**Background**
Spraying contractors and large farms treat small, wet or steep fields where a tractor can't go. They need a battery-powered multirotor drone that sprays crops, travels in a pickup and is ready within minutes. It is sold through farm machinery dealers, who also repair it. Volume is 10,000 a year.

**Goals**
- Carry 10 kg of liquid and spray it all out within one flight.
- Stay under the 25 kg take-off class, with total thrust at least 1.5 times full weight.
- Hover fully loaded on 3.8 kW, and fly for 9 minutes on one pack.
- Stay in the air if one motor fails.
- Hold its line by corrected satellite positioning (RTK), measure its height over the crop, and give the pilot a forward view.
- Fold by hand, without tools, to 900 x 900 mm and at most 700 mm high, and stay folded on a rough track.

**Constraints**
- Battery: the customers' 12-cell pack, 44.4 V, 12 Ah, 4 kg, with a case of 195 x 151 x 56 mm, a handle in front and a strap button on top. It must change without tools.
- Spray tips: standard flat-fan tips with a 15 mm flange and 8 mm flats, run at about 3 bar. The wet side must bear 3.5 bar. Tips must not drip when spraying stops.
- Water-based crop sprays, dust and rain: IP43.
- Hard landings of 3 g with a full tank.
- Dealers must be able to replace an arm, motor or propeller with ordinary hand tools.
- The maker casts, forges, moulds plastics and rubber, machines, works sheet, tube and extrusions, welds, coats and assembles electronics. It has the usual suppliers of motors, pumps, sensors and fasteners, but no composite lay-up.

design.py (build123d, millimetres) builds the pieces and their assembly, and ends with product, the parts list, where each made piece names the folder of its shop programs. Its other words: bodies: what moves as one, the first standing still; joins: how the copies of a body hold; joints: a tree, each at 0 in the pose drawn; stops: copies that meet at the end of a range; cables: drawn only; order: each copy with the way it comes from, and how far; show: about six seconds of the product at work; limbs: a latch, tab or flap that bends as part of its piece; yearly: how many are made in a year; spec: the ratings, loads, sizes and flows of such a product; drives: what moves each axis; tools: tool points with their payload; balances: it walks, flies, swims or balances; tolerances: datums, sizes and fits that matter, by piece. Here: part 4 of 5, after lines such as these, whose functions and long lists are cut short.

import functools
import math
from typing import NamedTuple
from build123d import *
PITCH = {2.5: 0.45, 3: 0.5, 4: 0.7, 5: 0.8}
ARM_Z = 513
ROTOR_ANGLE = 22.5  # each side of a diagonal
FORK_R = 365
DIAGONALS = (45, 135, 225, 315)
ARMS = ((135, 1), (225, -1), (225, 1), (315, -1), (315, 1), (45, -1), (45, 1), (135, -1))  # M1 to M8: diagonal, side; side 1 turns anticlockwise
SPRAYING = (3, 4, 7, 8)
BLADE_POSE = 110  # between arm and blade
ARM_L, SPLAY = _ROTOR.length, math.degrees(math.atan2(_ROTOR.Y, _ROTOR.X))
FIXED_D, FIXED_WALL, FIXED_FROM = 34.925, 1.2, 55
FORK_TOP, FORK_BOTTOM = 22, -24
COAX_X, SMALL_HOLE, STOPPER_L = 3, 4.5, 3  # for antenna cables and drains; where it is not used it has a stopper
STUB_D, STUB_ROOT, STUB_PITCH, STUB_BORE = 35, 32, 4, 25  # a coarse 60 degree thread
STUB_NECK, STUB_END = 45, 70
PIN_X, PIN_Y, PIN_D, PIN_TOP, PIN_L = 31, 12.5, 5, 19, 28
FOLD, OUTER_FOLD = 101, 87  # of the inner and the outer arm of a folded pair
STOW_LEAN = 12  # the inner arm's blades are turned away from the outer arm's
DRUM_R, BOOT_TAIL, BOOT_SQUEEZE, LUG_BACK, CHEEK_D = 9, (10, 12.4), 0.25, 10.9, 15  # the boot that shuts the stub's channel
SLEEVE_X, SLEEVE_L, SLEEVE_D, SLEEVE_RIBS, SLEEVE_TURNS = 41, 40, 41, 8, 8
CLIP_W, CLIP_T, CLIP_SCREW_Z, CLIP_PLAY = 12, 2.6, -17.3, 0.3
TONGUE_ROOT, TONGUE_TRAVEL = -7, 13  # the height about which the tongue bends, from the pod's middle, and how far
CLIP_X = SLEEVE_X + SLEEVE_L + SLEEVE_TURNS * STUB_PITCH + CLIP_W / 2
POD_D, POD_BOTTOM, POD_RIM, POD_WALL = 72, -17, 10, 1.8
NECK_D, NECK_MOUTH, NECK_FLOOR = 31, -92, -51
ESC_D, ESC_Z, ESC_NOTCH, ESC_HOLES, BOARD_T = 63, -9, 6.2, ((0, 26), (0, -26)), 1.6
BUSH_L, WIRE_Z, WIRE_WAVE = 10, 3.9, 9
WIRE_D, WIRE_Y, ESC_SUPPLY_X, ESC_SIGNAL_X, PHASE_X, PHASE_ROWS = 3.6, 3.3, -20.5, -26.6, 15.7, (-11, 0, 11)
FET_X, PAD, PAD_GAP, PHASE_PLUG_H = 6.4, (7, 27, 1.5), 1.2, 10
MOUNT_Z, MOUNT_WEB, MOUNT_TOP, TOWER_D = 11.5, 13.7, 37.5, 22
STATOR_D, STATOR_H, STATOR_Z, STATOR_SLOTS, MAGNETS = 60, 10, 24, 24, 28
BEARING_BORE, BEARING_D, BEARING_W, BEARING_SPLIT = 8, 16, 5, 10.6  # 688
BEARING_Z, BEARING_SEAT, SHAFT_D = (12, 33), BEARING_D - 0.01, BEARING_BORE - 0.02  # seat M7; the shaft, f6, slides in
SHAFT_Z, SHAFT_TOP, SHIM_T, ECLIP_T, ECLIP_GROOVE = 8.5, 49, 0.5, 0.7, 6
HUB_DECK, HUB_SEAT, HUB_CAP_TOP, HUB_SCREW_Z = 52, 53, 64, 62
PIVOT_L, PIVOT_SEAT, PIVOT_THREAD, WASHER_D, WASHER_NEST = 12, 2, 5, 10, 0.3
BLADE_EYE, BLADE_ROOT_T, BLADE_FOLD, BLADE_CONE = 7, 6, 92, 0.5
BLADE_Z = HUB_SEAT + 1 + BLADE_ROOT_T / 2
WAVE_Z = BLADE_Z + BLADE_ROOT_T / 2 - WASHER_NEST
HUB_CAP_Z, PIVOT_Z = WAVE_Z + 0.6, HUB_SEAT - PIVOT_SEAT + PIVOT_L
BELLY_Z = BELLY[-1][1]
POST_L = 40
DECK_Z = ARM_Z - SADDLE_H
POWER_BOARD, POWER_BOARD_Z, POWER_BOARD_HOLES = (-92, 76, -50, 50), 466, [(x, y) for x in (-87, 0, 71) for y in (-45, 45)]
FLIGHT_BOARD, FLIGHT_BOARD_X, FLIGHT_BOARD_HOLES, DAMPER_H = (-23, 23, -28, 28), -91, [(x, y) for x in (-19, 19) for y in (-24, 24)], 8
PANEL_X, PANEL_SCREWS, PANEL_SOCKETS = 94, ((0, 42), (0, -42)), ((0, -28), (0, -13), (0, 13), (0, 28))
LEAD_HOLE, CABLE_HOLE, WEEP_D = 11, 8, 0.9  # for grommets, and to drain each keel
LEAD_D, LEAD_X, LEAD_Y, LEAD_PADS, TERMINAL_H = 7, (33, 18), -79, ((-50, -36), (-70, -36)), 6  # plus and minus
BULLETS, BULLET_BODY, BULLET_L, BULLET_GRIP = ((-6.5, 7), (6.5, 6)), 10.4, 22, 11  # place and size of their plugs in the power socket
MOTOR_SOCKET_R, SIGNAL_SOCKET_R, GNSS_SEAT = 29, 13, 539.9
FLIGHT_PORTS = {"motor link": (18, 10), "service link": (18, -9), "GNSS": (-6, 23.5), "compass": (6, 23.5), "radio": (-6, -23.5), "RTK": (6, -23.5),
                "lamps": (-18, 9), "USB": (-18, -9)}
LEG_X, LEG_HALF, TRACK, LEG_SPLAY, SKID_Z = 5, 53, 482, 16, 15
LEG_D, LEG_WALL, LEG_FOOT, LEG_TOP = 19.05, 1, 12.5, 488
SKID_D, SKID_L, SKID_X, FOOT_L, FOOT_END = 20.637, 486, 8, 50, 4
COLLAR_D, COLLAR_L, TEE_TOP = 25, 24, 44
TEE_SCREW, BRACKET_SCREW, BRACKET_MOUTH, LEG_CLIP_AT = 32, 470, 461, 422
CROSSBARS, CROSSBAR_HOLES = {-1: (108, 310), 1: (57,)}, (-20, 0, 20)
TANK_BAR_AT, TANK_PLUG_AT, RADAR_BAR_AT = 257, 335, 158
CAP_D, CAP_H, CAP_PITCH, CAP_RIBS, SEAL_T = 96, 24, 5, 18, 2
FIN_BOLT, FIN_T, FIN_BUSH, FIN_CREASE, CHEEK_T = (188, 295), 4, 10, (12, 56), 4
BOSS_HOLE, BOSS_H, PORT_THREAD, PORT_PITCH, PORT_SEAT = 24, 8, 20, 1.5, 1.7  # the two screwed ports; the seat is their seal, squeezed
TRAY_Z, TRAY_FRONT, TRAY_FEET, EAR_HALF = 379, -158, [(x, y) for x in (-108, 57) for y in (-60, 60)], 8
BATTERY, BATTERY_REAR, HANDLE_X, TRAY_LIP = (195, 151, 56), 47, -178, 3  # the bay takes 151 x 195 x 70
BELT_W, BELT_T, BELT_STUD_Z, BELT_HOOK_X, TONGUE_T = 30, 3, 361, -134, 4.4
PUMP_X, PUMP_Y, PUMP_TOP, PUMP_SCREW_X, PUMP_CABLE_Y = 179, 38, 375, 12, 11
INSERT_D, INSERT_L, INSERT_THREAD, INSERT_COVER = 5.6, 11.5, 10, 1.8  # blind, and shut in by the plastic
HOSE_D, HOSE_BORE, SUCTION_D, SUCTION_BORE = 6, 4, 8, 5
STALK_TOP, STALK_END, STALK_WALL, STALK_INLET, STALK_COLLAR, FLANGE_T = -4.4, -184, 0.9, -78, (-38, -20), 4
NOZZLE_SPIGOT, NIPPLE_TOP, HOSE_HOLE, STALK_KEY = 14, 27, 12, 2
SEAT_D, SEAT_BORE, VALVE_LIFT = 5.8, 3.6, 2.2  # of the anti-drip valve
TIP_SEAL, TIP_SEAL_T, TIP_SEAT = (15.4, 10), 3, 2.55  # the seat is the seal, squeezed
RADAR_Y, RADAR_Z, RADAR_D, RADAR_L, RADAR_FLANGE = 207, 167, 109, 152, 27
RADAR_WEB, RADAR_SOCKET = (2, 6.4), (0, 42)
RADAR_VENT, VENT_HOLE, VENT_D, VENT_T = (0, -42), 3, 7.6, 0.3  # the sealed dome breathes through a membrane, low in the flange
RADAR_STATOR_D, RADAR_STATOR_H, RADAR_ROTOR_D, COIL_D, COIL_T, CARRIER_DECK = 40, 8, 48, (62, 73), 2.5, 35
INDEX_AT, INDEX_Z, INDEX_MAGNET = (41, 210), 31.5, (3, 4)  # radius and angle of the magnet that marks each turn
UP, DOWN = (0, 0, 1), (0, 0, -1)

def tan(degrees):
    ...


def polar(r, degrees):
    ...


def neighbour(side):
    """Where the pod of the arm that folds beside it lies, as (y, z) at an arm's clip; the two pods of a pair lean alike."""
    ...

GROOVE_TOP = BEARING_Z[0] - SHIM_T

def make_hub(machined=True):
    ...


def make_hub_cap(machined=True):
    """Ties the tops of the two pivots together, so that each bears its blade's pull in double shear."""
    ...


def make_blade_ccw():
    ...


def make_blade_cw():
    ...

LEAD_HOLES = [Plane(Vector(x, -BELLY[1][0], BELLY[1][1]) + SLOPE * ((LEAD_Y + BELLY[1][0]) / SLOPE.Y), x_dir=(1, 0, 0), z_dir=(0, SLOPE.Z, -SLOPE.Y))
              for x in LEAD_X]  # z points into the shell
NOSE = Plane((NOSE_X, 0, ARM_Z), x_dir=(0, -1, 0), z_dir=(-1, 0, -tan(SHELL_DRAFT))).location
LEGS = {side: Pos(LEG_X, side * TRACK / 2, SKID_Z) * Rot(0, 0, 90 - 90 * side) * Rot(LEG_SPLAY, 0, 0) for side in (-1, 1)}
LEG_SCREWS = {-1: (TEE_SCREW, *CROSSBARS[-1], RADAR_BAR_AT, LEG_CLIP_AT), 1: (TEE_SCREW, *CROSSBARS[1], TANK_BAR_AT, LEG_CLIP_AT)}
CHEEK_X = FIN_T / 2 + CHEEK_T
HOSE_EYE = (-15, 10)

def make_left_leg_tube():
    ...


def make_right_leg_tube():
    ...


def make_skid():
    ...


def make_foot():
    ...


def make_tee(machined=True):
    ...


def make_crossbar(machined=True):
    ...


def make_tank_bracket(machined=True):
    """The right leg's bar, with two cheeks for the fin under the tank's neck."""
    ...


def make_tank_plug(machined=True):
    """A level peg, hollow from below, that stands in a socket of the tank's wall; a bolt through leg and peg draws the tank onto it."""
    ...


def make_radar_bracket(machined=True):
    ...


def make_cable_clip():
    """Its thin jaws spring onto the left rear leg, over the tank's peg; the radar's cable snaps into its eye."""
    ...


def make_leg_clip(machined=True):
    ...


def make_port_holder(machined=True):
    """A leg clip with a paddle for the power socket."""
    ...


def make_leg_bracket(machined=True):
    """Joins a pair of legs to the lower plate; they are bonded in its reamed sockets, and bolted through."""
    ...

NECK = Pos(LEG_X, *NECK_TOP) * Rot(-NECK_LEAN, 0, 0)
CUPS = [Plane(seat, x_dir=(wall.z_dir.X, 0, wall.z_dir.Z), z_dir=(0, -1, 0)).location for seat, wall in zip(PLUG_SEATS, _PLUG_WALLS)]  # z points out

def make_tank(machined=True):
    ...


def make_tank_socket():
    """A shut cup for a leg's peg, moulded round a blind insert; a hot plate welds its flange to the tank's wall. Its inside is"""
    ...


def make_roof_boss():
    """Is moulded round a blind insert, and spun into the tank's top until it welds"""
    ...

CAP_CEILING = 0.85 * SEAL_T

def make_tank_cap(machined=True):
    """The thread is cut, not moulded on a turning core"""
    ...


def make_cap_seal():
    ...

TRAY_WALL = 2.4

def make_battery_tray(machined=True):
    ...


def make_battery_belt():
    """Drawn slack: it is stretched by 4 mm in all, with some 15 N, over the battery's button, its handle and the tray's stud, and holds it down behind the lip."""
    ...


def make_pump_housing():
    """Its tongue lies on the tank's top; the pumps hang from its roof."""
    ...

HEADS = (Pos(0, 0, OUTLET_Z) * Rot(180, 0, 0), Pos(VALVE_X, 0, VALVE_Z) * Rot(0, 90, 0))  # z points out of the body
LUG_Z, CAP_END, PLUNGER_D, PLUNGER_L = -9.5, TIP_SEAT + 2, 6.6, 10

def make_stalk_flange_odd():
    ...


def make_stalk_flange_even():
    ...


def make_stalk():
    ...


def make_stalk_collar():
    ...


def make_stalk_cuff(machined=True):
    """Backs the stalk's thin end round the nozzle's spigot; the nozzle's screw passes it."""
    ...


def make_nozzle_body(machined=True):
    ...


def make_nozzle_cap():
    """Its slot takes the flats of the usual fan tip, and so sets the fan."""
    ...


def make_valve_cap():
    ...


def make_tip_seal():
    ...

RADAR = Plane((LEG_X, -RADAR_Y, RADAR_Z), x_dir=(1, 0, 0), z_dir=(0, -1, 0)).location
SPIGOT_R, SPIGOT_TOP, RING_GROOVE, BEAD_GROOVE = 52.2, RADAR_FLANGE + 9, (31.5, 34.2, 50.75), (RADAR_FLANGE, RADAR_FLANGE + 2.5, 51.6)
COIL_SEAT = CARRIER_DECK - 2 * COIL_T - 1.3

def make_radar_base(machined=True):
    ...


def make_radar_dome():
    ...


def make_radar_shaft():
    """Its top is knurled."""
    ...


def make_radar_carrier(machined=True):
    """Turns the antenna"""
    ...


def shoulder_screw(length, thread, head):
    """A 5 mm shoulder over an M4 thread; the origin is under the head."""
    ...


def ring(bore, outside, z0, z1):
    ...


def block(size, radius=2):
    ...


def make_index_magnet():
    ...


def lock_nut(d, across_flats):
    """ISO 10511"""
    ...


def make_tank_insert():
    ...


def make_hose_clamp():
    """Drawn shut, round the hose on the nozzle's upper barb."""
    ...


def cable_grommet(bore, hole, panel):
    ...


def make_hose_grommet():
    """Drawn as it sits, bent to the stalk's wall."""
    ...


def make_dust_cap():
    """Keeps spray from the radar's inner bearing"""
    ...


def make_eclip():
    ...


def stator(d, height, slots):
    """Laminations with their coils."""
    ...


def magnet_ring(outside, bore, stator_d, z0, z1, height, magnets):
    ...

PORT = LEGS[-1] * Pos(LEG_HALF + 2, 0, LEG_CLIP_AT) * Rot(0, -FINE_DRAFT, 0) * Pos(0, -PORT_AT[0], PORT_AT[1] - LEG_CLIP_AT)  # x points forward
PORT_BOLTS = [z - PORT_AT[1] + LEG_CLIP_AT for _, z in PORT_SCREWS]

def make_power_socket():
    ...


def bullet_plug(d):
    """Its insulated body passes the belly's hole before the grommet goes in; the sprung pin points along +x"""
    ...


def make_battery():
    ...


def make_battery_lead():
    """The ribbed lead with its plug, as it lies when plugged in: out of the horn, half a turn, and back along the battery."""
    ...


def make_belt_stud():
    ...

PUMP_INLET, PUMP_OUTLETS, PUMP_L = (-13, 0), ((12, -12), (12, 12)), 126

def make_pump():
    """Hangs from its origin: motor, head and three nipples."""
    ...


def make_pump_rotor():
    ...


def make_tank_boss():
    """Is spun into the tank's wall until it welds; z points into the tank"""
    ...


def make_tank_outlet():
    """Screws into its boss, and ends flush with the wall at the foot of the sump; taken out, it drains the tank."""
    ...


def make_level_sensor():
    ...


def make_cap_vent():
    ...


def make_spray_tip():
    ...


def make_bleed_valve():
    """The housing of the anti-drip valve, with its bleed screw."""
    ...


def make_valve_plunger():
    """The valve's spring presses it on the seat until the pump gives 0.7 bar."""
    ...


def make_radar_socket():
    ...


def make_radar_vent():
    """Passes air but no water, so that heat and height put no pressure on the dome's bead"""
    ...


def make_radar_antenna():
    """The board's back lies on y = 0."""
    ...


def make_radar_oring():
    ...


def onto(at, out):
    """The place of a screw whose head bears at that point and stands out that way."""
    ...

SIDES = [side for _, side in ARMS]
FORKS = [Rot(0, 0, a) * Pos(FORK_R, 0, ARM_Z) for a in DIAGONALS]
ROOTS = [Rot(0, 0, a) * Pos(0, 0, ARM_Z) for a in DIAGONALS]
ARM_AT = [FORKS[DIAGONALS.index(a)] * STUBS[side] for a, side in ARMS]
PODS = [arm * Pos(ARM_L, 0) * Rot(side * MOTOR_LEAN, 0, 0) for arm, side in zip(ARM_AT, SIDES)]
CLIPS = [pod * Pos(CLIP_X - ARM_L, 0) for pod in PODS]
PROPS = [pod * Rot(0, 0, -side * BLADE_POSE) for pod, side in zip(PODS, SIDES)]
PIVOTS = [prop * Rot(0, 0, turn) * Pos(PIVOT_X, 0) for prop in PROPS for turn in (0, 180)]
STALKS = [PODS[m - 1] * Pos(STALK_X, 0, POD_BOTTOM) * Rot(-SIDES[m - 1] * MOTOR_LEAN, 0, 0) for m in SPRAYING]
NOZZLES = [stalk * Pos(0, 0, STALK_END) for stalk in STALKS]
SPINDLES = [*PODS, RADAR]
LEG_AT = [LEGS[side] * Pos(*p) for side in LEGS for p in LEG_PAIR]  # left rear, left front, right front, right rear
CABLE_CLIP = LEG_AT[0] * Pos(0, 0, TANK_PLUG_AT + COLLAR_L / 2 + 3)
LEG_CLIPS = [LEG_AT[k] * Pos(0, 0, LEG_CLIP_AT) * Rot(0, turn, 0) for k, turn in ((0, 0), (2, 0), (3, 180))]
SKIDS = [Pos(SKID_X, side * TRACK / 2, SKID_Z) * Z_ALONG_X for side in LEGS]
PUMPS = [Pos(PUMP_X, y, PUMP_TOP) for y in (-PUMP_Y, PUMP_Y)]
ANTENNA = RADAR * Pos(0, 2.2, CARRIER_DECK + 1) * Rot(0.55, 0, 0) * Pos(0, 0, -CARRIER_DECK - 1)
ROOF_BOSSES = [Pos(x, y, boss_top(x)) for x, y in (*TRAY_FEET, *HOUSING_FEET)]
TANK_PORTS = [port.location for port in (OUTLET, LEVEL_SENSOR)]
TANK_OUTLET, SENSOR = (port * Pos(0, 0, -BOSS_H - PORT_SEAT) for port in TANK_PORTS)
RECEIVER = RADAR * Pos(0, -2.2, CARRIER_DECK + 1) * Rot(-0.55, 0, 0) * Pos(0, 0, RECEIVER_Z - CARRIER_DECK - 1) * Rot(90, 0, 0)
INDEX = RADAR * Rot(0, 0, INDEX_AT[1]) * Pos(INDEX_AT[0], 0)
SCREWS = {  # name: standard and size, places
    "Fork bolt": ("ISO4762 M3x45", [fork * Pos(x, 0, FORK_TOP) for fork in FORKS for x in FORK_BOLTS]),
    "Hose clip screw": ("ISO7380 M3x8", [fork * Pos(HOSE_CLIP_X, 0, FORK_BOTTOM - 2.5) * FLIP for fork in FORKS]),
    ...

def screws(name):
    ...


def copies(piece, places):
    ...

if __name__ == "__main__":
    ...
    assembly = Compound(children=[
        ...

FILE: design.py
        *copies(ring(BEARING_BORE, BEARING_SPLIT, 0, BEARING_W), [at * Pos(0, 0, z) for at in SPINDLES for z in BEARING_Z]),  # Bearing inner ring
        *copies(ring(BEARING_BORE + 0.1, 10, 0, SHIM_T), [at * Pos(0, 0, GROOVE_TOP) for at in SPINDLES]),  # Shim
        *copies(make_eclip(), [at * Pos(0, 0, GROOVE_TOP - ECLIP_T) for at in SPINDLES]),  # E-clip

        *copies(make_hub(), PROPS),  # Hub
        *copies(make_hub_cap(), PROPS),  # Hub cap
        *screws("Hub screw"),  # Hub screw
        *copies(make_blade_ccw(), [at * Pos(0, 0, BLADE_Z) for k, at in enumerate(PIVOTS) if SIDES[k // 2] > 0]),  # Blade CCW
        *copies(make_blade_cw(), [at * Pos(0, 0, BLADE_Z) for k, at in enumerate(PIVOTS) if SIDES[k // 2] < 0]),  # Blade CW
        *copies(ring(5.3, WASHER_D, 0, 1), [at * Pos(0, 0, HUB_SEAT) for at in PIVOTS]),  # Blade washer
        *copies(ring(5.3, WASHER_D, 0, 0.5), [at * Pos(0, 0, WAVE_Z) for at in PIVOTS]),  # Wave washer
        *copies(shoulder_screw(PIVOT_L, PIVOT_THREAD, 2.5), [at * Pos(0, 0, PIVOT_Z) for at in PIVOTS]),  # Blade pivot

        *copies(make_stalk_flange_odd(), STALKS[0::2]),  # Stalk flange odd
        *copies(make_stalk_flange_even(), STALKS[1::2]),  # Stalk flange even
        *screws("Sprinkler screw"),  # Sprinkler screw
        *copies(make_stalk(), NOZZLES),  # Stalk
        *copies(make_stalk_collar(), STALKS),  # Stalk collar
        *copies(make_stalk_cuff(), NOZZLES),  # Stalk cuff
        *copies(make_hose_grommet(), [stalk * Pos(0, 0, STALK_INLET) for stalk in STALKS]),  # Hose grommet
        *copies(make_nozzle_body(), NOZZLES),  # Nozzle body
        *copies(make_hose_clamp(), [nozzle * Pos(0, 0, NIPPLE_TOP - 6.5) for nozzle in NOZZLES]),  # Hose clamp
        *screws("Nozzle screw"),  # Nozzle screw
        *copies(make_tip_seal(), [nozzle * head for nozzle in NOZZLES for head in HEADS]),  # Tip seal
        *copies(make_nozzle_cap(), [nozzle * HEADS[0] for nozzle in NOZZLES]),  # Nozzle cap
        *copies(make_valve_cap(), [nozzle * HEADS[1] for nozzle in NOZZLES]),  # Valve cap
        *copies(make_spray_tip(), [nozzle * HEADS[0] * Pos(0, 0, TIP_SEAT) for nozzle in NOZZLES]),  # Spray tip
        *copies(make_bleed_valve(), [nozzle * HEADS[1] * Pos(0, 0, TIP_SEAT) for nozzle in NOZZLES]),  # Bleed valve
        *copies(make_valve_plunger(), [nozzle * HEADS[1] for nozzle in NOZZLES]),  # Valve plunger

        *copies(make_leg_bracket(), LEGS.values()),  # Leg bracket
        *screws("Bracket screw"),  # Bracket screw
        *copies(make_left_leg_tube(), [leg * Pos(0, 0, LEG_FOOT) for leg in LEG_AT[:2]]),  # Left leg tube
        *copies(make_right_leg_tube(), [leg * Pos(0, 0, LEG_FOOT) for leg in LEG_AT[2:]]),  # Right leg tube
        *copies(make_tee(), LEG_AT),  # Tee
        *copies(make_skid(), [skid * Pos(0, 0, -SKID_L / 2) for skid in SKIDS]),  # Skid
        *copies(make_foot(), [skid * Rot(turn, 0, 0) * Pos(0, 0, -SKID_L / 2 - FOOT_END) for skid in SKIDS for turn in (0, 180)]),  # Foot
        *copies(make_crossbar(), [LEGS[side] * Pos(0, 0, at) for side in LEGS for at in CROSSBARS[side]]),  # Crossbar
        LEGS[1] * Pos(0, 0, TANK_BAR_AT) * make_tank_bracket(),  # Tank bracket-1
        *copies(make_tank_plug(), [leg * Pos(0, 0, TANK_PLUG_AT) for leg in LEG_AT[:2]]),  # Tank plug
        LEGS[-1] * Pos(0, 0, RADAR_BAR_AT) * make_radar_bracket(),  # Radar bracket-1
        *copies(make_leg_clip(), LEG_CLIPS),  # Leg clip
        CABLE_CLIP * make_cable_clip(),  # Cable clip-1
        LEG_AT[1] * Pos(0, 0, LEG_CLIP_AT) * make_port_holder(),  # Port holder-1
        *screws("Leg screw"),  # Leg screw
        *screws("Leg bolt"),  # Leg bolt
        *copies(lock_nut(3, 5.5), [leg * onto((0, -COLLAR_D / 2 - 0.02, BRACKET_SCREW), (0, -1, 0)) for leg in LEG_AT]),  # Leg nut
        PORT * make_power_socket(),  # Power socket-1
        PORT * Pos(0, 0, BULLETS[0][0]) * bullet_plug(BULLETS[0][1]),  # Plus plug-1
        PORT * Pos(0, 0, BULLETS[1][0]) * bullet_plug(BULLETS[1][1]),  # Minus plug-1
        *screws("Port screw"),  # Port screw

        Location() * make_tank(),  # Tank-1
        *screws("Plug bolt"),  # Plug bolt
        *screws("Fin bolt"),  # Fin bolt
        onto((LEG_X - FIN_T / 2, *FIN_BOLT), (1, 0, 0)) * ring(4.2, FIN_BUSH, 0, FIN_T),  # Fin bush-1
        onto((LEG_X + CHEEK_X, *FIN_BOLT), (1, 0, 0)) * lock_nut(4, 7),  # Fin nut-1

        NECK * make_tank_cap(),  # Tank cap-1
        NECK * Pos(0, 0, CAP_CEILING - SEAL_T) * make_cap_seal(),  # Cap seal-1
        NECK * Pos(0, 0, CAP_CEILING) * make_cap_vent(),  # Cap vent-1
        *copies(make_tank_boss(), TANK_PORTS),  # Tank boss
        *copies(ring(PORT_THREAD, 27, 0, 2), [TANK_OUTLET, SENSOR]),  # Port seal
        TANK_OUTLET * make_tank_outlet(),  # Tank outlet-1
        SENSOR * make_level_sensor(),  # Level sensor-1
        *copies(make_roof_boss(), ROOF_BOSSES),  # Roof boss
        *copies(make_tank_socket(), CUPS),  # Tank socket
        *copies(make_tank_insert(), [*ROOF_BOSSES, *CUPS]),  # Tank insert
        Location() * make_battery_tray(),  # Battery tray-1
        *screws("Tray screw"),  # Tray screw
        onto((TRAY_FRONT + 0.15, 0, BELT_STUD_Z), (-1, 0, 0)) * make_belt_stud(),  # Belt stud-1
        onto((TRAY_FRONT + TONGUE_T - 0.15, 0, BELT_STUD_Z), (1, 0, 0)) * lock_nut(3, 5.5),  # Stud nut-1
        Location() * make_battery(),  # Battery-1
        Location() * make_battery_lead(),  # Battery lead-1
        Location() * make_battery_belt(),  # Battery belt-1
        Location() * make_pump_housing(),  # Pump housing-1
        *copies(make_pump(), PUMPS),  # Pump
        *copies(make_pump_rotor(), PUMPS),  # Pump rotor
        *screws("Pump screw"),  # Pump screw
        *copies(cable_grommet(4, CABLE_HOLE, TRAY_WALL), [Pos(PUMP_X, way * PUMP_CABLE_Y, PUMP_TOP + TRAY_WALL) for way in (-1, 1)]),  # Pump grommet

        RADAR * make_radar_base(),  # Radar base-1
        *screws("Radar screw"),  # Radar screw
        RADAR * make_radar_dome(),  # Radar dome-1
        RADAR * Pos(0, 0, sum(RING_GROOVE[:2]) / 2) * make_radar_oring(),  # Radar O-ring-1
        RADAR * Pos(*RADAR_SOCKET, RADAR_FLANGE - 3) * make_radar_socket(),  # Radar socket-1
        RADAR * Pos(*RADAR_VENT, RADAR_FLANGE - 1) * make_radar_vent(),  # Radar vent-1
        RADAR * ring(29, 56, MOUNT_WEB, MOUNT_WEB + 4),  # Radar driver-1
        RADAR * Pos(0, 0, STATOR_Z) * stator(RADAR_STATOR_D, RADAR_STATOR_H, 12),  # Radar stator-1
        RADAR * magnet_ring(RADAR_ROTOR_D, RADAR_STATOR_D + 4.6, RADAR_STATOR_D, STATOR_Z, 37, RADAR_STATOR_H, 14),  # Radar magnet ring-1
        *copies(ring(*COIL_D, 0, COIL_T), [RADAR * Pos(0, 0, z) for z in (COIL_SEAT, CARRIER_DECK - COIL_T)]),  # Power coil
        RADAR * make_radar_shaft(),  # Radar shaft-1
        RADAR * Pos(0, 0, MOUNT_Z) * make_dust_cap(),  # Dust cap-1
        RADAR * make_radar_carrier(),  # Radar carrier-1
        RECEIVER * block((32, 24, 5)),  # Radar receiver-1
        INDEX * Pos(0, 0, INDEX_Z) * make_index_magnet(),  # Index magnet-1
        INDEX * Pos(0, 0, RADAR_FLANGE - 1) * block((7, 10, 3.5), 1),  # Index switch-1
        ANTENNA * make_radar_antenna(),  # Radar antenna-1
        *screws("Antenna screw"),  # Antenna screw
    ])


# ---------------------------------------------------------------- the product
NYLON, DIE_CAST, TUBE, HARD_SHEET, RUBBER = "PA6-GF30", "aluminium A380", "aluminium 6061-T6", "aluminium 7075-T6", "rubber EPDM"
BLACK, BLACK_PAINT, WHITE = "#2b2b2d plastic", "#2b2b2d paint", "white plastic"
MADE = {
    (NYLON, BLACK): ("Sleeve", "Hose clip", "Motor fan", "Blade CCW", "Blade CW", "Stalk flange odd", "Stalk flange even", "Stalk cuff", "Tee",
                     "Crossbar", "Tank bracket", "Tank plug", "Radar bracket", "Leg clip", "Port holder", "Compass carrier", "Battery tray", "Radar carrier"),
    (DIE_CAST, BLACK_PAINT): ("Fork", "Hinge end", "Motor base", "Bell", "Hub", "Hub cap", "Leg bracket", "Radar base"),
    (DIE_CAST, "aluminium"): ("Motor mount",),
    (TUBE, "#28282a anodised aluminium"): ("Fixed tube", "Arm tube", "Stalk", "Left leg tube", "Right leg tube", "Skid", "Upper plate", "Root clamp"),
    (HARD_SHEET, "#28282a anodised aluminium"): ("Lower plate",),
    ("ASA", WHITE): ("Top cover", "Lower shell"),
    ("ASA", BLACK): ("Nose", "Intake grille", "Port panel", "RTK radome", "Pump housing"),
    ("PC", "#d8432c plastic"): ("Guard ring",),
    ("PC", "#e4e6e8 plastic"): ("Lamp lens",),
    ("ASA", "#505052 plastic"): ("Radar dome",),
    ("acetal (POM)", BLACK): ("Nozzle body", "Arm clip", "Outer arm clip", "Cable clip"),
    ("acetal (POM)", "#d2552a plastic"): ("Nozzle cap", "Valve cap"),
    ("HDPE", "#ececea plastic"): ("Tank", "Roof boss"),
    ("HDPE", BLACK): ("Tank socket",),
    ("PP", "#33281e plastic"): ("Tank cap",),
    (RUBBER, "black rubber"): ("Arm grommet", "Hinge boot", "Wire bush", "Foot", "Stalk collar", "Battery belt", "Cap seal", "Tip seal"),
    ("foam", "dark grey foam"): ("Air filter",),
    ("stainless steel 420", "stainless steel"): ("Motor shaft", "Radar shaft"),
    ("FR4", "green"): ("Speed controller", "Power board", "Flight board"),
}


def bought(name, grams, finish=BLACK, material="plastic", *threads):
    return {"bought": name, "grams": grams, "finish": finish, "material": material, **({"threads": list(threads)} if threads else {})}


def thread(male, d, start, end, pitch=None):
    return {"male": male, "d": d, "pitch": pitch or PITCH[d], "from": list(start), "to": list(end)}


MOTOR = "frameless outrunner motor 6010, 130 rpm/V, 50 V 770 W"
RADAR_MOTOR = "frameless outrunner motor 4008, 12 V 4 W"
PUMP = "diaphragm pump with motor, check valves and a bypass valve set to 3.5 bar, 12 V 25 W, 0.9 L/min at 3 bar, nipples for 8 x 5 and 6 x 4 hose"
PACK = "lithium polymer battery 12S 44.4 V 12 Ah in a hard case, with protection board, thermistor, lead and plug"
VALVE = "spring-loaded anti-drip valve with bleed screw, 15 mm flange, opens at 0.7 bar"
PORT_MALE = thread(True, PORT_THREAD, (0, 0, 0), (0, 0, PORT_SEAT + BOSS_H), PORT_PITCH)
STEEL = ("stainless steel", "stainless steel")
pieces = {name: {"folder": name.lower().replace(" ", "_"), "material": material, "finish": finish} for (material, finish), names in MADE.items()
          for name in names}
pieces["Cable clip"]["flexible"] = True
pieces.update({name: {"bought": standard, "finish": "stainless steel", "material": "stainless steel"} for name, (standard, _) in SCREWS.items()})
pieces.update({
    **{name: {"bought": f"ISO10511 {size}", "finish": "stainless steel", "material": "stainless steel"}
       for name, size in (("Fin nut", "M4"), ("Stud nut", "M3"), ("Leg nut", "M3"))},
    "Dowel": bought("shouldered locating pin, shank 4 m6 x 4, head 6 g6 x 3 with lead-in", 1, *STEEL),
    "Index magnet": {"bought": "MAGNET 3x4"},
    "Bearing outer ring": {"bought": "BEARING 688"}, "Bearing inner ring": {"bought": "BEARING 688"}, "E-clip": {"bought": "DIN6799 6"},
    "Blade washer": {"bought": "NYLON M5"}, "Radar O-ring": {"bought": "ORING 101x2"},
    "Wave washer": bought("wave spring washer 10 x 5.3 x 0.15, 1.1 high when free, 20 N at 0.5", 0.1, "stainless steel", "stainless spring steel 301"),
    "Tank insert": bought("knurled blind insert M3 for moulding in, 5.6 x 11.5", 1.5, *STEEL, thread(False, 3, (0, 0, 0), (0, 0, -INSERT_THREAD))),
    "Stopper": bought("taper rubber plug for a 4.5 mm hole, EPDM", 0.1, "black rubber", RUBBER),
    "Coax bush": bought("slit rubber bush for a 4.5 mm hole and a 2 mm cable, EPDM", 0.1, "black rubber", RUBBER),
    "Hose clamp": bought("single-ear hose clip for 6 mm hose, 5 wide", 0.6, *STEEL),
    "Plus plug": bought("insulated bullet plug 7 mm, 150 A, for 8 AWG wire", 8, "red plastic", "brass"),
    "Minus plug": bought("insulated bullet plug 6 mm, 150 A, for 8 AWG wire", 7, BLACK, "brass"),
    "Compass grommet": bought("rubber grommet for an 8 mm hole, 8 x 4, 3 mm panel", 0.3, "black rubber", "rubber"),
    "Pump grommet": bought("rubber grommet for an 8 mm hole, 8 x 4, 2.5 mm panel", 0.3, "black rubber", "rubber"),
    "Lead grommet": bought("rubber grommet for an 11 mm hole, 11 x 7, 2 mm panel", 0.5, "black rubber", "rubber"),
    "Hose grommet": bought("rubber grommet for a 12 mm hole, 12 x 10, 1 mm panel", 0.3, "black rubber", "rubber"),
    "Dust cap": bought("plastic dust cap 20 x 5", 0.6),
    "Shim": bought("shim ring 8 x 10 x 0.5", 0.1, *STEEL),
    "Hinge pin": bought("shoulder screw 5 x 28, M4 with locking patch, low head", 6, *STEEL, thread(True, 4, (0, 0, -PIN_L), (0, 0, -PIN_L - 8))),
    "Blade pivot": bought("shoulder screw 5 x 12, M4 with locking patch, low head", 3.5, "blackened steel", "stainless steel",
                          thread(True, 4, (0, 0, -PIVOT_L), (0, 0, -PIVOT_L - PIVOT_THREAD))),
    "Corner post": bought("hexagon standoff M3 x 40, female-female", 2.5, "aluminium", "aluminium", thread(False, 3, (0, 0, 0), (0, 0, 9)),
                          thread(False, 3, (0, 0, POST_L), (0, 0, POST_L - 9))),
    "Side post": bought("hexagon standoff M3 x 40, male-female", 2.8, "aluminium", "aluminium", thread(True, 3, (0, 0, 0), (0, 0, -8)),
                        thread(False, 3, (0, 0, POST_L), (0, 0, POST_L - 9))),
    "Thermal pad": bought("insulating thermal pad 27 x 7 x 1.5, self-adhesive, 3 W/mK", 0.8, "grey rubber", "silicone"),
    "Phase socket": bought("bullet connector 3.5 mm, 40 A, board socket with angled plug", 1.6, "brass", "brass"),
    "Supply terminal": bought("angled board terminal for 8 AWG wire, 7 mm pin, 150 A", 7, "brass", "brass"),
    "Stator": bought(MOTOR, 118, "copper", "steel"), "Magnet ring": bought(MOTOR, 58, "#3c3c3e paint", "steel"),
    "Radar stator": bought(RADAR_MOTOR, 38, "copper", "steel"), "Radar magnet ring": bought(RADAR_MOTOR, 30, "steel", "steel"),
    "Radar driver": bought("brushless driver module 12 V with Hall sensors, coil driver, 2.4 GHz data link and CAN", 12, "green plastic"),
    "Radar receiver": bought("wireless power receiver module: tuned rectifier, regulator 12 V 10 W and 2.4 GHz data link", 6, "green plastic"),
    "Index switch": bought("Hall switch module 5 V", 0.6),
    "Power coil": bought("wireless power coil 12 V 10 W", 9, "copper", "copper"),
    "Radar antenna": bought("24 GHz FMCW radar module 12 V 8 W", 30, "#d9c27a plastic"),
    "Radar socket": bought("sealed 4-pin connector, 9 mm, IP67", 6),
    "Radar vent": bought("self-adhesive ePTFE vent membrane 7.6 x 0.3 for a 3 mm hole, IP67", 0.1, WHITE),
    "Pump": bought(PUMP, 215, BLACK, "plastic", *(thread(False, 3, (x, 0, 0), (x, 0, -8)) for x in (-PUMP_SCREW_X, PUMP_SCREW_X))),
    "Pump rotor": bought(PUMP, 75, *STEEL),
    "Battery": bought(PACK, 3860, "#343436 plastic"), "Battery lead": bought(PACK, 140, "#242426 plastic"),
    "Power socket": bought("anti-spark power socket 60 V 150 A with 7 and 6 mm bullet sockets in its back", 36, BLACK, "plastic",
                           *(thread(False, 3, (0, 0, z), (8, 0, z)) for z in PORT_BOLTS)),
    "Belt stud": bought("strap button with stud M3 x 9", 2, "blackened steel", "stainless steel", thread(True, 3, (0, 0, 0), (0, 0, -9))),
    "Tank boss": bought("spin-weld boss M20 x 1.5", 3, "#ececea plastic", "HDPE", thread(False, PORT_THREAD, (0, 0, -BOSS_H), (0, 0, 1.5), PORT_PITCH)),
    "Port seal": bought("flat seal 27 x 20 x 2, EPDM", 0.6, "black rubber", RUBBER), "Fin bush": bought("spacer bush 10 x 4.2 x 4", 2, *STEEL),
    "Tank outlet": bought("tank outlet M20 x 1.5 with strainer and two nipples for 8 x 5 hose", 22, BLACK, "plastic", PORT_MALE),
    "Level sensor": bought("liquid level sensor M20 x 1.5, 5 V", 14, BLACK, "plastic", PORT_MALE),
    "Cap vent": bought("push-in vent plug 6 mm", 0.3, "#33281e plastic"),
    "Spray tip": bought("spray tip 110-01 for a flat jet, 15 mm flange, 8 mm flats", 2),
    "Bleed valve": bought(VALVE, 3), "Valve plunger": bought(VALVE, 0.5, "black rubber", "rubber FKM"),
    "Camera": bought("camera module 1280 x 960, 123 deg, 5 V", 14, "#101014 plastic"), "Headlamp": bought("LED lamp module 5 V 1 W", 2, "#d8dadc plastic"),
    "Panel socket": bought("sealed 4-pin panel socket, 11 mm, 5 A a pin", 4), "Panel plug": bought("sealed 4-pin angle plug, 5 A a pin", 6),
    "USB socket": bought("sealed micro USB panel socket", 2, "steel"),
    "Damper": bought("silicone vibration damper, push-in", 0.4, "blue rubber", "silicone"),
    "Radio module": bought("radio link module 2.4 and 5.8 GHz with separate stop output, 5 V 3 W", 40, "aluminium", "aluminium"),
    "RTK receiver": bought("two-antenna RTK receiver module 5 V 1 W", 28, "aluminium", "aluminium"),
    "Satellite receiver": bought("GNSS module with patch antenna, 5 V", 20, "#c8b89a plastic"), "Compass": bought("potted compass module 5 V, 28 x 10 x 7", 4),
    "RTK antenna": bought("helical GNSS antenna, 24 mm", 18, "copper"),
    "Radio antenna": bought("dipole antenna 2.4 and 5.8 GHz with M5 stud", 10, BLACK, "plastic", thread(True, 5, (0, 0, 0), (0, 0, 6))),
})


def spot(place, *at):
    return [round(v, 3) for v in (place * Pos(*at)).position]


def heading(place, *along):
    return [round(v, 5) for v in (place * Pos(*along)).position - place.position]


def nth(name, k, each=1):
    """The copies of a piece that belong to the k-th arm, fork or leg, counted from 1."""
    return [f"{name}-{(k - 1) * each + i + 1}" for i in range(each)]


def all_screws(name):
    return nth(name, 1, len(SCREWS[name][1]))


def blades(m):
    return nth("Blade CCW" if m % 2 else "Blade CW", (m + 1) // 2, 2)


def clip(m):
    return nth("Arm clip" if m % 2 else "Outer arm clip", (m + 1) // 2)[0]


def flange(k):
    return nth("Stalk flange odd" if k % 2 else "Stalk flange even", (k + 1) // 2)


def put(names, travel=0, along=UP, place=Location(), **more):
    step = {"put": [names] if isinstance(names, str) else names}
    return {**step, "from": heading(place, *along), "travel": travel, **more} if travel else {**step, **more}


def group(name, *steps):
    return {"group": name, "steps": list(steps)}


OUT, IN = (1, 0, 0), (-1, 0, 0)
LEFT, RIGHT = (0, -1, 0), (0, 1, 0)
MOTORS = range(1, len(ARMS) + 1)
RADAR_SPINDLE = len(SPINDLES)
FULL_SPEED = 5770 * 6  # degrees a second
bodies, joins, joints, stops, drives, limbs, order = {"frame": ["Lower plate-1"]}, [], [], [], [], [], []


def shaft(k):
    return "Radar shaft-1" if k == RADAR_SPINDLE else f"Motor shaft-{k}"


def spindle_parts(k):
    return [shaft(k), *nth("Bearing inner ring", k, 2), *nth("Shim", k), *nth("E-clip", k)]


def spindle_joins(k, tower, hub, wound, magnets):
    """Nothing is pressed through the balls: the inner rings slide on, and removable retaining compound keeps them from creeping."""
    return [*([outer, tower, "press"] for outer in nth("Bearing outer ring", k, 2)), *([inner, shaft(k), "glue"] for inner in nth("Bearing inner ring", k, 2)),
            [shaft(k), hub, "press"], [wound, tower, "glue"], [magnets, hub, "glue"]]


def spindle_steps(k, wound, rotor):
    place, (low, high) = SPINDLES[k - 1], zip(nth("Bearing outer ring", k, 2), nth("Bearing inner ring", k, 2))
    return [put(list(high), 10, UP, place), put(list(low), 30, DOWN, place), put(wound, 20, UP, place), put(rotor, 45, UP, place),
            put(nth("Shim", k), 25, DOWN, place),
            put(nth("E-clip", k), path=[heading(place, -11, 0, 0), heading(place, 0, 0, -25)])]


# frame, boards and shell
order += [put("Lower plate-1"), put([*nth("Damper", 1, 4), "Compass grommet-1"], 10), put("Flight board-1", 10), put(["Radio module-1", "RTK receiver-1"], 20)]
for k, fork in enumerate(FORKS, 1):
    antenna = [put(f"@radome {k}", 15), put(nth("Radome screw", (k + 1) // 2, 3), 12)] if k % 2 else []
    if k % 2:
        order.append(group(f"radome {k}", put(nth("RTK radome", (k + 1) // 2)), put(nth("RTK antenna", (k + 1) // 2), 85, DOWN)))
        joins.append([*nth("RTK antenna", (k + 1) // 2), *nth("RTK radome", (k + 1) // 2), "glue"])
    small = [f"Stopper-{len(ARMS) + k}", *([] if k % 2 else nth("Coax bush", k // 2))]
    order += [*(group(f"root clamp {half}", put(nth("Root clamp", half)), put(nth("Dowel", half, 2), 10, way)) for half, way in ((k, DOWN), (k + 4, UP))),
              group(f"fixed arm {k}", put(nth("Fixed tube", k)), put(nth("Arm grommet", k), 100, IN, fork), put(nth("Fork", k), 40, OUT, fork),
                    put(nth("Fork bolt", k, 2), 50), *(put(name, 10, way) for name, way in zip(small, (DOWN,) if k % 2 else (UP, DOWN))),
                    put(nth("Hose clip", k), 10, DOWN), put(nth("Hose clip screw", k), 16, DOWN), *antenna),
              put(f"@root clamp {k}", 25), put(nth("Frame bolt", k + 4, 2), 12, DOWN), put(f"@fixed arm {k}", 40), put(f"@root clamp {k + 4}", 25)]
    joins += [[f"Fork-{k}", f"Fixed tube-{k}", "glue"], [f"Arm grommet-{k}", f"Fixed tube-{k}", "press"], *([name, f"Fork-{k}", "press"] for name in small),
              *([f"Root clamp-{half}", f"Fixed tube-{k}", "clamp"] for half in (k, k + 4)),
              *([pin, f"Root clamp-{half}", "press"] for half in (k, k + 4) for pin in nth("Dowel", half, 2))]
order += [
    # the upper clamps lie loose until their plate has found them; only then are the tubes clamped, through the plates
    put("Upper plate-1", 10), put(nth("Frame bolt", 1, 8), 12),
    *(put([bolt for k in range(first, 9, 2) for bolt in nth("Clamp bolt", k, 2)], 35, way) for first, way in ((1, UP), (2, DOWN))),
    group("power board", put("Power board-1"), put(nth("Supply terminal", 1, 2), 10)),
    group("nose", put("Nose-1"), put(["Camera-1", *nth("Headlamp", 1, 2)], 30, DOWN, NOSE)),
    group("panel", put("Port panel-1"), put(nth("Panel socket", 1, 4), 15, DOWN), put("USB socket-1", 10)),
    group("shell", put("Lower shell-1"), put("@nose", 20, UP, NOSE),
          put(all_screws("Nose screw"), 12, DOWN, NOSE), put("@panel", 15, DOWN), put(all_screws("Panel screw"), 12, DOWN),
          put("@power board", 55), put(all_screws("Power board screw"), 55), put(nth("Lead grommet", 1, 2), 10, DOWN, LEAD_HOLES[0].location)),
    put("@shell", 40, DOWN), put(nth("Corner post", 1, 4), 30), put(all_screws("Shell screw"), 50, DOWN)]
joins += [
    *([damper, other, "snap"] for damper in nth("Damper", 1, 4) for other in ("Lower plate-1", "Flight board-1")),
    ["Compass grommet-1", "Lower plate-1", "snap"], *([grommet, "Lower shell-1", "snap"] for grommet in nth("Lead grommet", 1, 2)),
    # the three modules stick on pads of foam tape and can be peeled off
    ["Radio module-1", "Lower plate-1", "glue"], ["RTK receiver-1", "Lower plate-1", "glue"], ["Satellite receiver-1", "Top cover-1", "glue"],
    *([terminal, "Power board-1", "solder"] for terminal in nth("Supply terminal", 1, 2)),
    *([name, "Nose-1", "glue"] for name in ("Camera-1", *nth("Headlamp", 1, 2))), ["USB socket-1", "Port panel-1", "glue"],
    ["Intake grille-1", "Nose-1", "snap"], ["Air filter-1", "Nose-1", "press"],  # the foam is squeezed into the window
    # each socket has a nut and a gasket of its own, and each plug a locking ring
    *([socket, "Port panel-1", "glue"] for socket in nth("Panel socket", 1, 4)), *([f"Panel plug-{k}", f"Panel socket-{k}", "press"] for k in range(1, 5))]

# legs, tank and radar
LEG_FITTINGS = {-1: [["Crossbar-1"], ["Radar bracket-1"], ["Crossbar-2"], nth("Tank plug", 1, 2), ["Leg clip-1", "Port holder-1"]],
                1: [["Crossbar-3"], ["Tank bracket-1"], ["Leg clip-2", "Leg clip-3"]]}
leg_screws = iter(all_screws("Leg screw"))
order.append(group("compass", put("Compass carrier-1"), put("Compass-1", 10, RIGHT, LEGS[1])))
for k, (side, leg) in enumerate(LEGS.items(), 1):
    tubes = nth("Left leg tube" if side < 0 else "Right leg tube", 1, 2)
    extras = [put("Power socket-1", 15, OUT, PORT), put(all_screws("Port screw"), 14, IN, PORT)] if side < 0 else []
    order.append(group(f"leg {k}", put(nth("Skid", k)), *(put(tee, 240, way, leg) for tee, way in zip(nth("Tee", k, 2), (IN, OUT))),
                       *(put(foot, 50, way) for foot, way in zip(nth("Foot", k, 2), (IN, OUT))),
                       put(tubes, 40, UP, leg), *(put(names, 460, UP, leg) for names in LEG_FITTINGS[side]), put(nth("Leg bracket", k), 35, UP, leg),
                       *([put("@compass", 85, UP, leg)] if side > 0 else []),
                       put([next(leg_screws) for _ in LEG_SCREWS[side] * 2], 28, RIGHT, leg),
                       put(nth("Leg bolt", k, 2), 32, RIGHT, leg), put(nth("Leg nut", k, 2), 8, LEFT, leg), *extras))
    joins += [*([tee, f"Skid-{k}", "glue"] for tee in nth("Tee", k, 2)), *([foot, f"Skid-{k}", "press"] for foot in nth("Foot", k, 2)),
              *([upright, end, "glue"] for upright, tee in zip(tubes, nth("Tee", k, 2)) for end in (tee, f"Leg bracket-{k}"))]
MOULDED_IN = dict(zip([*nth("Roof boss", 1, 6), *nth("Tank socket", 1, 2)], nth("Tank insert", 1, 8)))
order += [
    put("@leg 2", 60, RIGHT), put([*nth("Bracket screw", 2, 4), "Side post-1"], 45),
    group("pumps", put("Pump housing-1"), put(nth("Pump grommet", 1, 2), 10), *(put([f"Pump-{k}", f"Pump rotor-{k}"], 110, DOWN) for k in (1, 2)),
          put(all_screws("Pump screw"), 12)),
    *(group(name.lower(), put(insert), put(name, 15, DOWN, place)) for (name, insert), place in zip(MOULDED_IN.items(), [*ROOF_BOSSES, *CUPS])),
    group("tray", put("Battery tray-1"), put("Belt stud-1", 12, IN), put("Stud nut-1", 8, OUT)),
    group("tank", put("Tank-1"), put("Fin bush-1", 12, OUT),
          *(put(name, 35, DOWN, port) for k, (port, fitting) in enumerate(zip(TANK_PORTS, ("Tank outlet-1", "Level sensor-1")), 1)
            for name in (f"Tank boss-{k}", f"Port seal-{k}", fitting)),
          *(put(f"@{name.lower()}", 30, UP, place) for name, place in zip(MOULDED_IN, [*ROOF_BOSSES, *CUPS])),
          put("@tray", 40), put("@pumps", 110), put(all_screws("Tray screw"), 15)),
    put("@tank", 400, LEFT), put("Fin bolt-1", 22, IN), put("Fin nut-1", 10, OUT), put("@leg 1", 80, LEFT),
    put([*nth("Bracket screw", 1, 4), "Side post-2"], 45), put(all_screws("Plug bolt"), 55, LEFT), put(nth("Panel plug", 1, 4), 12, DOWN),
    put(["Plus plug-1", "Minus plug-1"], 18, IN, PORT), put("Cable clip-1", 20, IN, CABLE_CLIP),
    group("radar rotor", put("Radar carrier-1"), put("Radar shaft-1", 30, DOWN, RADAR),
          put(["Radar magnet ring-1", "Power coil-2"], 35, DOWN, RADAR), put("Radar antenna-1", 10, RIGHT, ANTENNA),
          put(all_screws("Antenna screw"), 10, RIGHT, ANTENNA), put("Radar receiver-1", 10, UP, RECEIVER), put("Index magnet-1", 10, DOWN, RADAR)),
    group("radar", put("Radar base-1"), put("Radar socket-1", 40, DOWN, RADAR),
          put(["Radar vent-1", "Radar driver-1", "Power coil-1", "Index switch-1"], 30, UP, RADAR),
          *spindle_steps(RADAR_SPINDLE, "Radar stator-1", "@radar rotor"),
          put("Dust cap-1", 30, DOWN, RADAR), put("Radar O-ring-1", 10, UP, RADAR), put("Radar dome-1", 120, UP, RADAR)),
    put("@radar", 40, UP, RADAR), put(all_screws("Radar screw"), path=[heading(LEGS[-1], 0, -25, 0), [-300, 0, 0]])]
joins += [
    ["Cable clip-1", "Left leg tube-1", "clamp"], ["Compass-1", "Compass carrier-1", "glue"],
    *([plug, "Power socket-1", "press"] for plug in ("Plus plug-1", "Minus plug-1")),
    *([boss, "Tank-1", "weld"] for boss in nth("Tank boss", 1, 2)), ["Fin bush-1", "Tank-1", "press"],
    *([name, "Tank-1", "weld"] for name in MOULDED_IN), *([name, insert, "overmould"] for name, insert in MOULDED_IN.items()),
    *([grommet, "Pump housing-1", "snap"] for grommet in nth("Pump grommet", 1, 2)),
    *spindle_joins(RADAR_SPINDLE, "Radar base-1", "Radar carrier-1", "Radar stator-1", "Radar magnet ring-1"),
    ["Radar socket-1", "Radar base-1", "glue"],  # it has a nut and a gasket of its own
    ["Dust cap-1", "Radar base-1", "glue"], ["Radar driver-1", "Radar base-1", "glue"], ["Power coil-1", "Radar base-1", "glue"],
    *([name, "Radar carrier-1", "glue"] for name in ("Power coil-2", "Radar receiver-1", "Index magnet-1")), ["Index switch-1", "Radar base-1", "glue"],
    ["Radar vent-1", "Radar base-1", "glue"], ["Radar dome-1", "Radar base-1", "snap"]]
bodies["radar rotor"] = ["Radar carrier-1", "Radar magnet ring-1", "Power coil-2", "Radar receiver-1", "Index magnet-1", "Radar antenna-1",
                         *all_screws("Antenna screw"), *spindle_parts(RADAR_SPINDLE)]
joints.append({"name": "radar", "type": "hinge", "on": "frame", "moves": "radar rotor", "at": spot(RADAR, 0, 0, STATOR_Z), "axis": heading(RADAR, *UP)})
drives.append({"joint": "radar", "by": ["Radar stator-1", "Radar magnet ring-1"], "rated": 0.03, "peak": 0.08, "speed": 5400})
for k, pump in enumerate(PUMPS, 1):
    bodies[f"pump rotor {k}"] = [f"Pump rotor-{k}"]
    joints.append({"name": f"pump {k}", "type": "hinge", "on": "frame", "moves": f"pump rotor {k}", "at": spot(pump, 0, 0, -30), "axis": list(UP)})
    drives.append({"joint": f"pump {k}", "by": [f"Pump-{k}", f"Pump rotor-{k}"], "rated": 0.06, "peak": 0.15, "speed": 18000})


def stowed(m):
    """What is set before arm m folds: sleeve back, hub across the arm, both blades along it."""
    side = SIDES[m - 1]
    return {f"sleeve {m}": SLEEVE_TURNS * 360, f"rotor {m}": side * (BLADE_POSE - 90 - STOW_LEAN * (m % 2)), f"blade {m}a": -side * 90,
            f"blade {m}b": side * 90}


# folding arms, motors, propellers and sprinklers
for m, arm, pod, side in zip(MOTORS, ARM_AT, PODS, SIDES):
    fork, one = f"Fork-{DIAGONALS.index(ARMS[m - 1][0]) + 1}", lambda name: f"{name}-{m}"
    bodies[f"arm {m}"] = [
        *map(one, ("Arm tube", "Hinge end", "Hinge boot", "Wire bush", "Clip screw", "Motor base", "Stopper", "Neck screw", "Lamp lens", "Speed controller",
                   "Guard ring", "Motor mount", "Stator")), clip(m), *nth("Thermal pad", m, 2), *nth("Phase socket", m, 3),
        *nth("Neck clamp screw", m, 2), *nth("Controller screw", m, 2), *nth("Motor screw", m, 4), *nth("Bearing outer ring", m, 2)]
    bodies[f"sleeve {m}"] = [one("Sleeve")]
    bodies[f"rotor {m}"] = [*map(one, ("Bell", "Magnet ring", "Motor fan", "Hub", "Hub cap")), *spindle_parts(m),
                            *(copy for name in ("Hub screw", "Blade pivot", "Blade washer", "Wave washer") for copy in nth(name, m, 2))]
    joins += [[one("Hinge end"), one("Arm tube"), "glue"], [one("Motor base"), one("Arm tube"), "clamp"], [one("Motor fan"), one("Magnet ring"), "glue"],
              *([pad, one("Motor base"), "glue"] for pad in nth("Thermal pad", m, 2)),
              *([socket, one("Speed controller"), "solder"] for socket in nth("Phase socket", m, 3)),
              [one("Hinge boot"), one("Hinge end"), "glue"], [one("Stopper"), one("Motor base"), "press"],
              [one("Wire bush"), one("Arm tube"), "press"], [one("Lamp lens"), one("Motor base"), "glue"],
              *spindle_joins(m, one("Motor mount"), one("Bell"), one("Stator"), one("Magnet ring"))]
    joints += [
        # the sleeve holds an arm spread; folded, its pod is snapped into its neighbour's clip, which stops the outer arm of a pair at OUTER_FOLD
        {"name": f"fold {m}", "type": "hinge", "on": "frame", "moves": f"arm {m}", "at": spot(arm, PIN_X, side * PIN_Y, 0), "axis": [0, 0, side],
         "range": [0, FOLD], "after": stowed(m), "holds_by": [one("Sleeve"), fork]},
        {"name": f"sleeve {m}", "type": "screw", "on": f"arm {m}", "moves": f"sleeve {m}", "at": spot(arm, SLEEVE_X, 0, 0), "axis": heading(arm, *OUT),
         "pitch": STUB_PITCH, "range": [0, SLEEVE_TURNS * 360], "comes_out": True},
        {"name": f"rotor {m}", "type": "hinge", "on": f"arm {m}", "moves": f"rotor {m}", "at": spot(pod, 0, 0, STATOR_Z), "axis": heading(pod, *UP)}]
    stops += [{"joint": f"fold {m}", "at": at, "between": [one("Hinge end"), fork]} for at in (0, FOLD)]
    y, z = neighbour(side)
    root = (y + POD_D / 2 + CLIP_PLAY + CLIP_T / 2, z + TONGUE_ROOT)
    limbs.append({"name": f"tongue {m}", "of": clip(m), "box": [[-CLIP_W, y, z + 2 * POD_BOTTOM], [CLIP_W, root[0] + CLIP_T, root[1]]],
                  "at": spot(CLIPS[m - 1], 0, *root), "axis": heading(CLIPS[m - 1], *OUT), "range": [0, TONGUE_TRAVEL]})
    drives.append({"joint": f"rotor {m}", "by": [one("Stator"), one("Magnet ring")], "rated": 0.8, "peak": 1.2, "speed": FULL_SPEED})
    for letter, blade, pivot, washer in zip("ab", blades(m), PIVOTS[2 * m - 2:], nth("Wave washer", m, 2)):
        bodies[f"blade {m}{letter}"] = [blade]
        joints.append({"name": f"blade {m}{letter}", "type": "hinge", "on": f"rotor {m}", "moves": f"blade {m}{letter}", "at": spot(pivot, 0, 0, BLADE_Z),
                       "axis": heading(pod, *UP),
                       "range": [-BLADE_FOLD, BLADE_FOLD], "holds_by": [washer, blade]})
    order += [
        # the shaft is pressed in with high-strength retaining compound (Loctite 648, with activator) in the bell's bare, degreased bore;
        # it is wiped clean and cured before it meets the bearings
        group(f"bell {m}", put(one("Bell")), put(one("Motor shaft"), 20, DOWN, pod), put(one("Magnet ring"), 35, DOWN, pod),
              put(one("Motor fan"), 25, DOWN, pod)),
        group(f"controller {m}", put(one("Speed controller")), put(nth("Phase socket", m, 3), 10, UP, pod)),
        group(f"motor {m}", put(one("Motor mount")), *spindle_steps(m, one("Stator"), f"@bell {m}")),
        group(f"arm {m}", put(one("Arm tube")), put(one("Wire bush"), 15, OUT, arm), put(clip(m), 60, IN, arm),
              put(one("Motor base"), 45, OUT, arm), put(nth("Neck clamp screw", m, 2), 15, LEFT, pod), put(one("Neck screw"), 10, UP, pod),
              put(one("Stopper"), 8, DOWN, pod), put(one("Lamp lens"), 12, OUT, pod), put(nth("Thermal pad", m, 2), 25, UP, pod), put(f"@controller {m}", 25, UP, pod),
              put(nth("Controller screw", m, 2), 28, UP, pod), put(one("Guard ring"), 10, UP, pod), put(f"@motor {m}", 15, UP, pod),
              put(nth("Motor screw", m, 4), 35, DOWN, pod)),
        group(f"hinge {m}", put(one("Hinge end")), put(one("Hinge boot"), 30, (-1, side, 0), arm)),
        put(f"@hinge {m}", 55, (1, side, 0), arm), put(one("Hinge pin"), 40), put(one("Sleeve"), 75, OUT, arm, lead=STUB_PITCH, at=spot(arm, SLEEVE_X, 0, 0)),
        put(f"@arm {m}", 60, OUT, arm), put(one("Clip screw"), 14, DOWN, pod),
        group(f"propeller {m}", put(one("Hub")), put(nth("Blade washer", m, 2), 10, UP, pod), put(blades(m), 10, UP, pod),
              put(nth("Wave washer", m, 2), 5, UP, pod), put(one("Hub cap"), 8, UP, pod), put(nth("Blade pivot", m, 2), 20, UP, pod)),
        put(f"@propeller {m}", 15, UP, pod), put(nth("Hub screw", m, 2), 26, UP, pod)]

for k, (m, stalk, nozzle) in enumerate(zip(SPRAYING, STALKS, NOZZLES), 1):
    one, valve, heads = lambda name: f"{name}-{k}", nozzle * HEADS[1], []
    for head, seal, insert, cap in zip(HEADS, nth("Tip seal", k, 2), ([one("Spray tip")], [one("Bleed valve"), one("Valve plunger")]),
                                       map(one, ("Nozzle cap", "Valve cap"))):
        at = nozzle * head
        order.append(group(cap.lower(), put(cap), put(insert, 36, DOWN, at), put(seal, 20, DOWN, at)))
        heads.append(put(f"@{cap.lower()}", 20, UP, at, turn={"at": spot(at, 0, 0, 0), "axis": heading(at, *UP), "angle": 90}))
        joins += [[seal, cap, "press"], [cap, one("Nozzle body"), "snap"]]  # a bayonet with a detent
    order += [group(f"nozzle {k}", put(one("Nozzle body")), put(one("Hose clamp"), 12), *heads),
              group(f"sprinkler {k}", put(one("Stalk")), put(one("Stalk collar"), 40), put(one("Hose grommet"), 10, IN, stalk), put(one("Stalk cuff"), 15, DOWN),
                    put(f"@nozzle {k}", 30, DOWN), put(one("Nozzle screw"), 8, OUT, stalk)),
              put(flange(k), 15, DOWN), put(nth("Sprinkler screw", k, 3), 25, DOWN, PODS[m - 1]), put(f"@sprinkler {k}", 20, DOWN)]
    joins += [[*flange(k), one("Stalk"), "glue"], [one("Stalk collar"), one("Stalk"), "press"], [one("Hose grommet"), one("Stalk"), "snap"],
              [one("Hose clamp"), one("Nozzle body"), "clamp"]]
    bodies[f"arm {m}"] += [*flange(k), *nth("Sprinkler screw", k, 3), *nth("Tip seal", k, 2), *map(one, (
        "Stalk", "Stalk collar", "Stalk cuff", "Hose grommet", "Hose clamp", "Nozzle body", "Nozzle screw", "Spray tip", "Bleed valve", "Nozzle cap",
        "Valve cap"))]
    bodies[f"plunger {k}"] = [one("Valve plunger")]
    joints.append({"name": f"valve {k}", "type": "slide", "on": f"arm {m}", "moves": f"plunger {k}", "at": spot(valve, 0, 0, PLUNGER_L / 2),
                   "axis": heading(valve, *UP), "range": [0, VALVE_LIFT], "holds_by": "load"})
    stops += [{"joint": f"valve {k}", "at": at, "between": [one("Valve plunger"), one(name)]} for at, name in ((0, "Nozzle body"), (VALVE_LIFT, "Bleed valve"))]

# closing up
order += [
    put(nth("Radio antenna", 1, 2), 12, DOWN), group("cover", put("Top cover-1"), put("Satellite receiver-1", 30, DOWN)), put("@cover", 35),
    put(all_screws("Cover screw"), 18),
    group("intake", put("Intake grille-1"), put("Air filter-1", 15, DOWN, NOSE)), put("@intake", 15, UP, NOSE),
    group("cap", put("Tank cap-1"), put("Cap vent-1", 10, UP, NECK), put("Cap seal-1", 25, DOWN, NECK)),
    put("@cap", 22, UP, NECK, lead=CAP_PITCH, at=spot(NECK, 0, 0, 0)),
    put("Battery-1", path=[[0, 0, TRAY_LIP + 0.5], [-230, 0, 0]]), put("Battery lead-1", 20, IN),
    put("Battery belt-1", in_place="tied")]  # the belt is stretched over its two buttons
joins += [["Cap vent-1", "Tank cap-1", "snap"], ["Cap seal-1", "Tank cap-1", "press"],
          ["Battery belt-1", "Belt stud-1", "snap"], ["Battery belt-1", "Battery-1", "snap"],  # buttoned by hand
          ["Battery lead-1", "Power socket-1", "press"]]  # a plug on sprung contacts, pulled by hand
bodies["tank cap"] = ["Tank cap-1", "Cap seal-1", "Cap vent-1"]
joints.append({"name": "cap", "type": "screw", "on": "frame", "moves": "tank cap", "at": spot(NECK, 0, 0, 0), "axis": heading(NECK, *UP), "pitch": CAP_PITCH,
               "range": [0, 1260], "comes_out": True})


# ---------------------------------------------------------------- cables and hoses
def on(body, place, *corners):
    return [(body, (place * Pos(*corner)).position) for corner in corners]


def fixed(*corners):
    return on("frame", Location(), *corners)


def cable(d, colour, corners, bend=3.1):
    """Runs straight from corner to corner, and round each on a radius of that many diameters."""
    spots = [at for _, at in corners]
    ways = [(b - a).normalized() for a, b in zip(spots, spots[1:])]
    reach = [0, *(bend * d * tan(come.get_angle(go) / 2) for come, go in zip(ways, ways[1:])), 0]
    through = []
    for k, way in enumerate(ways):
        for body, at in ((corners[k][0], spots[k] + way * reach[k]), (corners[k + 1][0], spots[k + 1] - way * reach[k + 1])):
            through.append([body, [round(v, 2) for v in at], [round(v, 3) for v in way]])
    return {"d": d, "finish": f"{colour} rubber", "through": through}


BOARD_TOP, FLIGHT_TOP, PLUG_H = POWER_BOARD_Z + BOARD_T, DECK_Z + DAMPER_H + BOARD_T, 4.3
LOW_WAY, HIGH_WAY, PLUG_OUT = DECK_Z + 6, ARM_Z + 11, (PANEL_X + 14, BELLY_Z - 17.5)


def round_middle(z, *angles):
    """Corners on the way that circles the motors' wires inside the four arm roots."""
    return fixed(*((*polar(45, a), z) for a in angles))


def flight_port(name, rise=13):
    x, y = FLIGHT_PORTS[name]
    return fixed((FLIGHT_BOARD_X + x, y, FLIGHT_TOP + PLUG_H + rise), (FLIGHT_BOARD_X + x, y, FLIGHT_TOP + PLUG_H))


# In the fixed tubes the motors' wires are heat-set in waves, like a coiled cord. These give up to 30 mm, and draw back the 19 mm that a folding arm
# winds on its boot's drum; the drum turns with the arm, so nothing slides on it.
SLACK = [(66, 0), *((84 + 26 * k, WIRE_WAVE * (-1) ** (k + 1)) for k in range(9)), (310, 0)]
DRUM_SHIFT = WIRE_Y + WIRE_D / 2 + DRUM_R - PIN_Y  # the wires pass the drum so far off the arm's axis


def motor_cables(m):
    """Supply and throttle from the power board through fixed arm, fork and hinge to the pod, and three phases on to the stator."""
    (diagonal, side), arm, pod, body = ARMS[m - 1], ARM_AT[m - 1], PODS[m - 1], f"arm {m}"
    root, socket, lane = ROOTS[DIAGONALS.index(diagonal)], Rot(0, 0, diagonal + side * ROTOR_ANGLE), side * 7.5
    wires = []
    for d, colour, r, y, z, x, foot, tip in ((WIRE_D, "red", MOTOR_SOCKET_R, WIRE_Y, 0, ESC_SUPPLY_X, 0, 0),
            (WIRE_D, "black", MOTOR_SOCKET_R, -WIRE_Y, 0, ESC_SUPPLY_X, 0, 0),
                                             (2, "white", SIGNAL_SOCKET_R, 0, 3.2, ESC_SIGNAL_X, PLUG_H, PLUG_H)):
        past = y - side * DRUM_SHIFT
        turn = (lane + y - past / math.cos(math.radians(SPLAY))) / tan(side * SPLAY)
        wires.append(cable(d, colour, [
            *on("frame", socket, (r, y, BOARD_TOP + foot), (r, y, ARM_Z + z)),
            *on("frame", root, (FIXED_FROM - 5, lane + y, z), *((at, lane + y, z + rise) for at, rise in SLACK), (FORK_R + turn, lane + y, z)),
            *on("frame", arm, (PIN_X, past, z)),
            *on(body, arm, (PIN_X + 5, past - side * 0.05, z), (STUB_END - 4, y, z)), *on(body, pod, (NECK_MOUTH, y, WIRE_Z), (x, y, WIRE_Z), (x, y, ESC_Z + BOARD_T + tip))]))
    plug = ESC_Z + BOARD_T + PHASE_PLUG_H
    for y in PHASE_ROWS:
        wires.append(cable(2.5, "black", on(body, pod, (PHASE_X - 5, y, plug), (PHASE_X - 9, y, plug), (-6, y * 3 / 11, plug), (-18.5, y * 3 / 11, plug),
                                            (-18.5, y * 3 / 11, STATOR_Z - 2.5))))
    return wires


def supply_lead(colour, bullet, hole, pad, rise, bow):
    """From its plug behind the power socket aft, with slack to pull it; through the belly's side, and forward to its terminal."""
    plug, z = (PORT * Pos(-BULLET_L, 0, bullet[0])).position, BOARD_TOP + TERMINAL_H
    outside = hole.origin + hole.z_dir * (plug - hole.origin).dot(hole.z_dir)
    return cable(LEAD_D, colour, fixed(plug, outside, hole.origin + hole.z_dir * rise, (pad[0], bow, z), (pad[0], pad[1] - 8, z)), 3)


def coax(k, start, *rest):
    """From an antenna through its fork and fixed arm."""
    return cable(2, "black", [*on("frame", FORKS[k], *start, (COAX_X, 0, 6), (-12, 6, 8), (-62, 0, HIGH_WAY - ARM_Z)),
                              *on("frame", ROOTS[k], (FIXED_FROM + 20, 0, HIGH_WAY - ARM_Z)), *rest])


def spray_hose(m, pump, outlet):
    """From a pump up behind the tank, through a leg's eye and the fork's clip, and down the stalk onto the nozzle's nipple."""
    (diagonal, side), k, front = ARMS[m - 1], SPRAYING.index(m), pump == 0
    y = 1 if diagonal < 180 else -1
    start, fork = (PUMPS[pump] * Pos(*PUMP_OUTLETS[outlet], -PUMP_L)).position, FORKS[DIAGONALS.index(diagonal)]
    eye = LEGS[y] * Pos(y * ((-LEG_HALF if front else LEG_HALF) + (15 if y < 0 or not front else -15)), HOSE_EYE[1], LEG_CLIP_AT)
    low, up = start.Z - (20 if start.Y * y > 0 else 27 + 7 * pump), 173 + 10 * pump
    forward = [(150, y * 96, 388), (eye.position.X + 8, y * 98, 388)] if front else [(120, y * 128, 392)]
    return cable(HOSE_D, "white" if front else "black", [
        *fixed(start, (start.X, start.Y, low), (up, y * 84, low), (up, y * 92, 275), (up, y * 92, 386), *forward),
        *on("frame", eye, (0, 0, -27), (0, 0, 24)),
        *fixed(*([(eye.position.X - 8, y * 150, 465)] if front and y < 0 else [])),
        *on("frame", fork, (-165, side * 9, -33), (-60, side * 9, FORK_BOTTOM - 6), (11, side * 9, FORK_BOTTOM - 6)),
        *on(f"arm {m}", ARM_AT[m - 1], (CLIP_X + 20, 0, -34), (260, 0, -38)),
        *on(f"arm {m}", STALKS[k], (-60, 0, STALK_INLET + 29), (0, 0, STALK_INLET - 5.5), (0, 0, STALK_END + NIPPLE_TOP))])
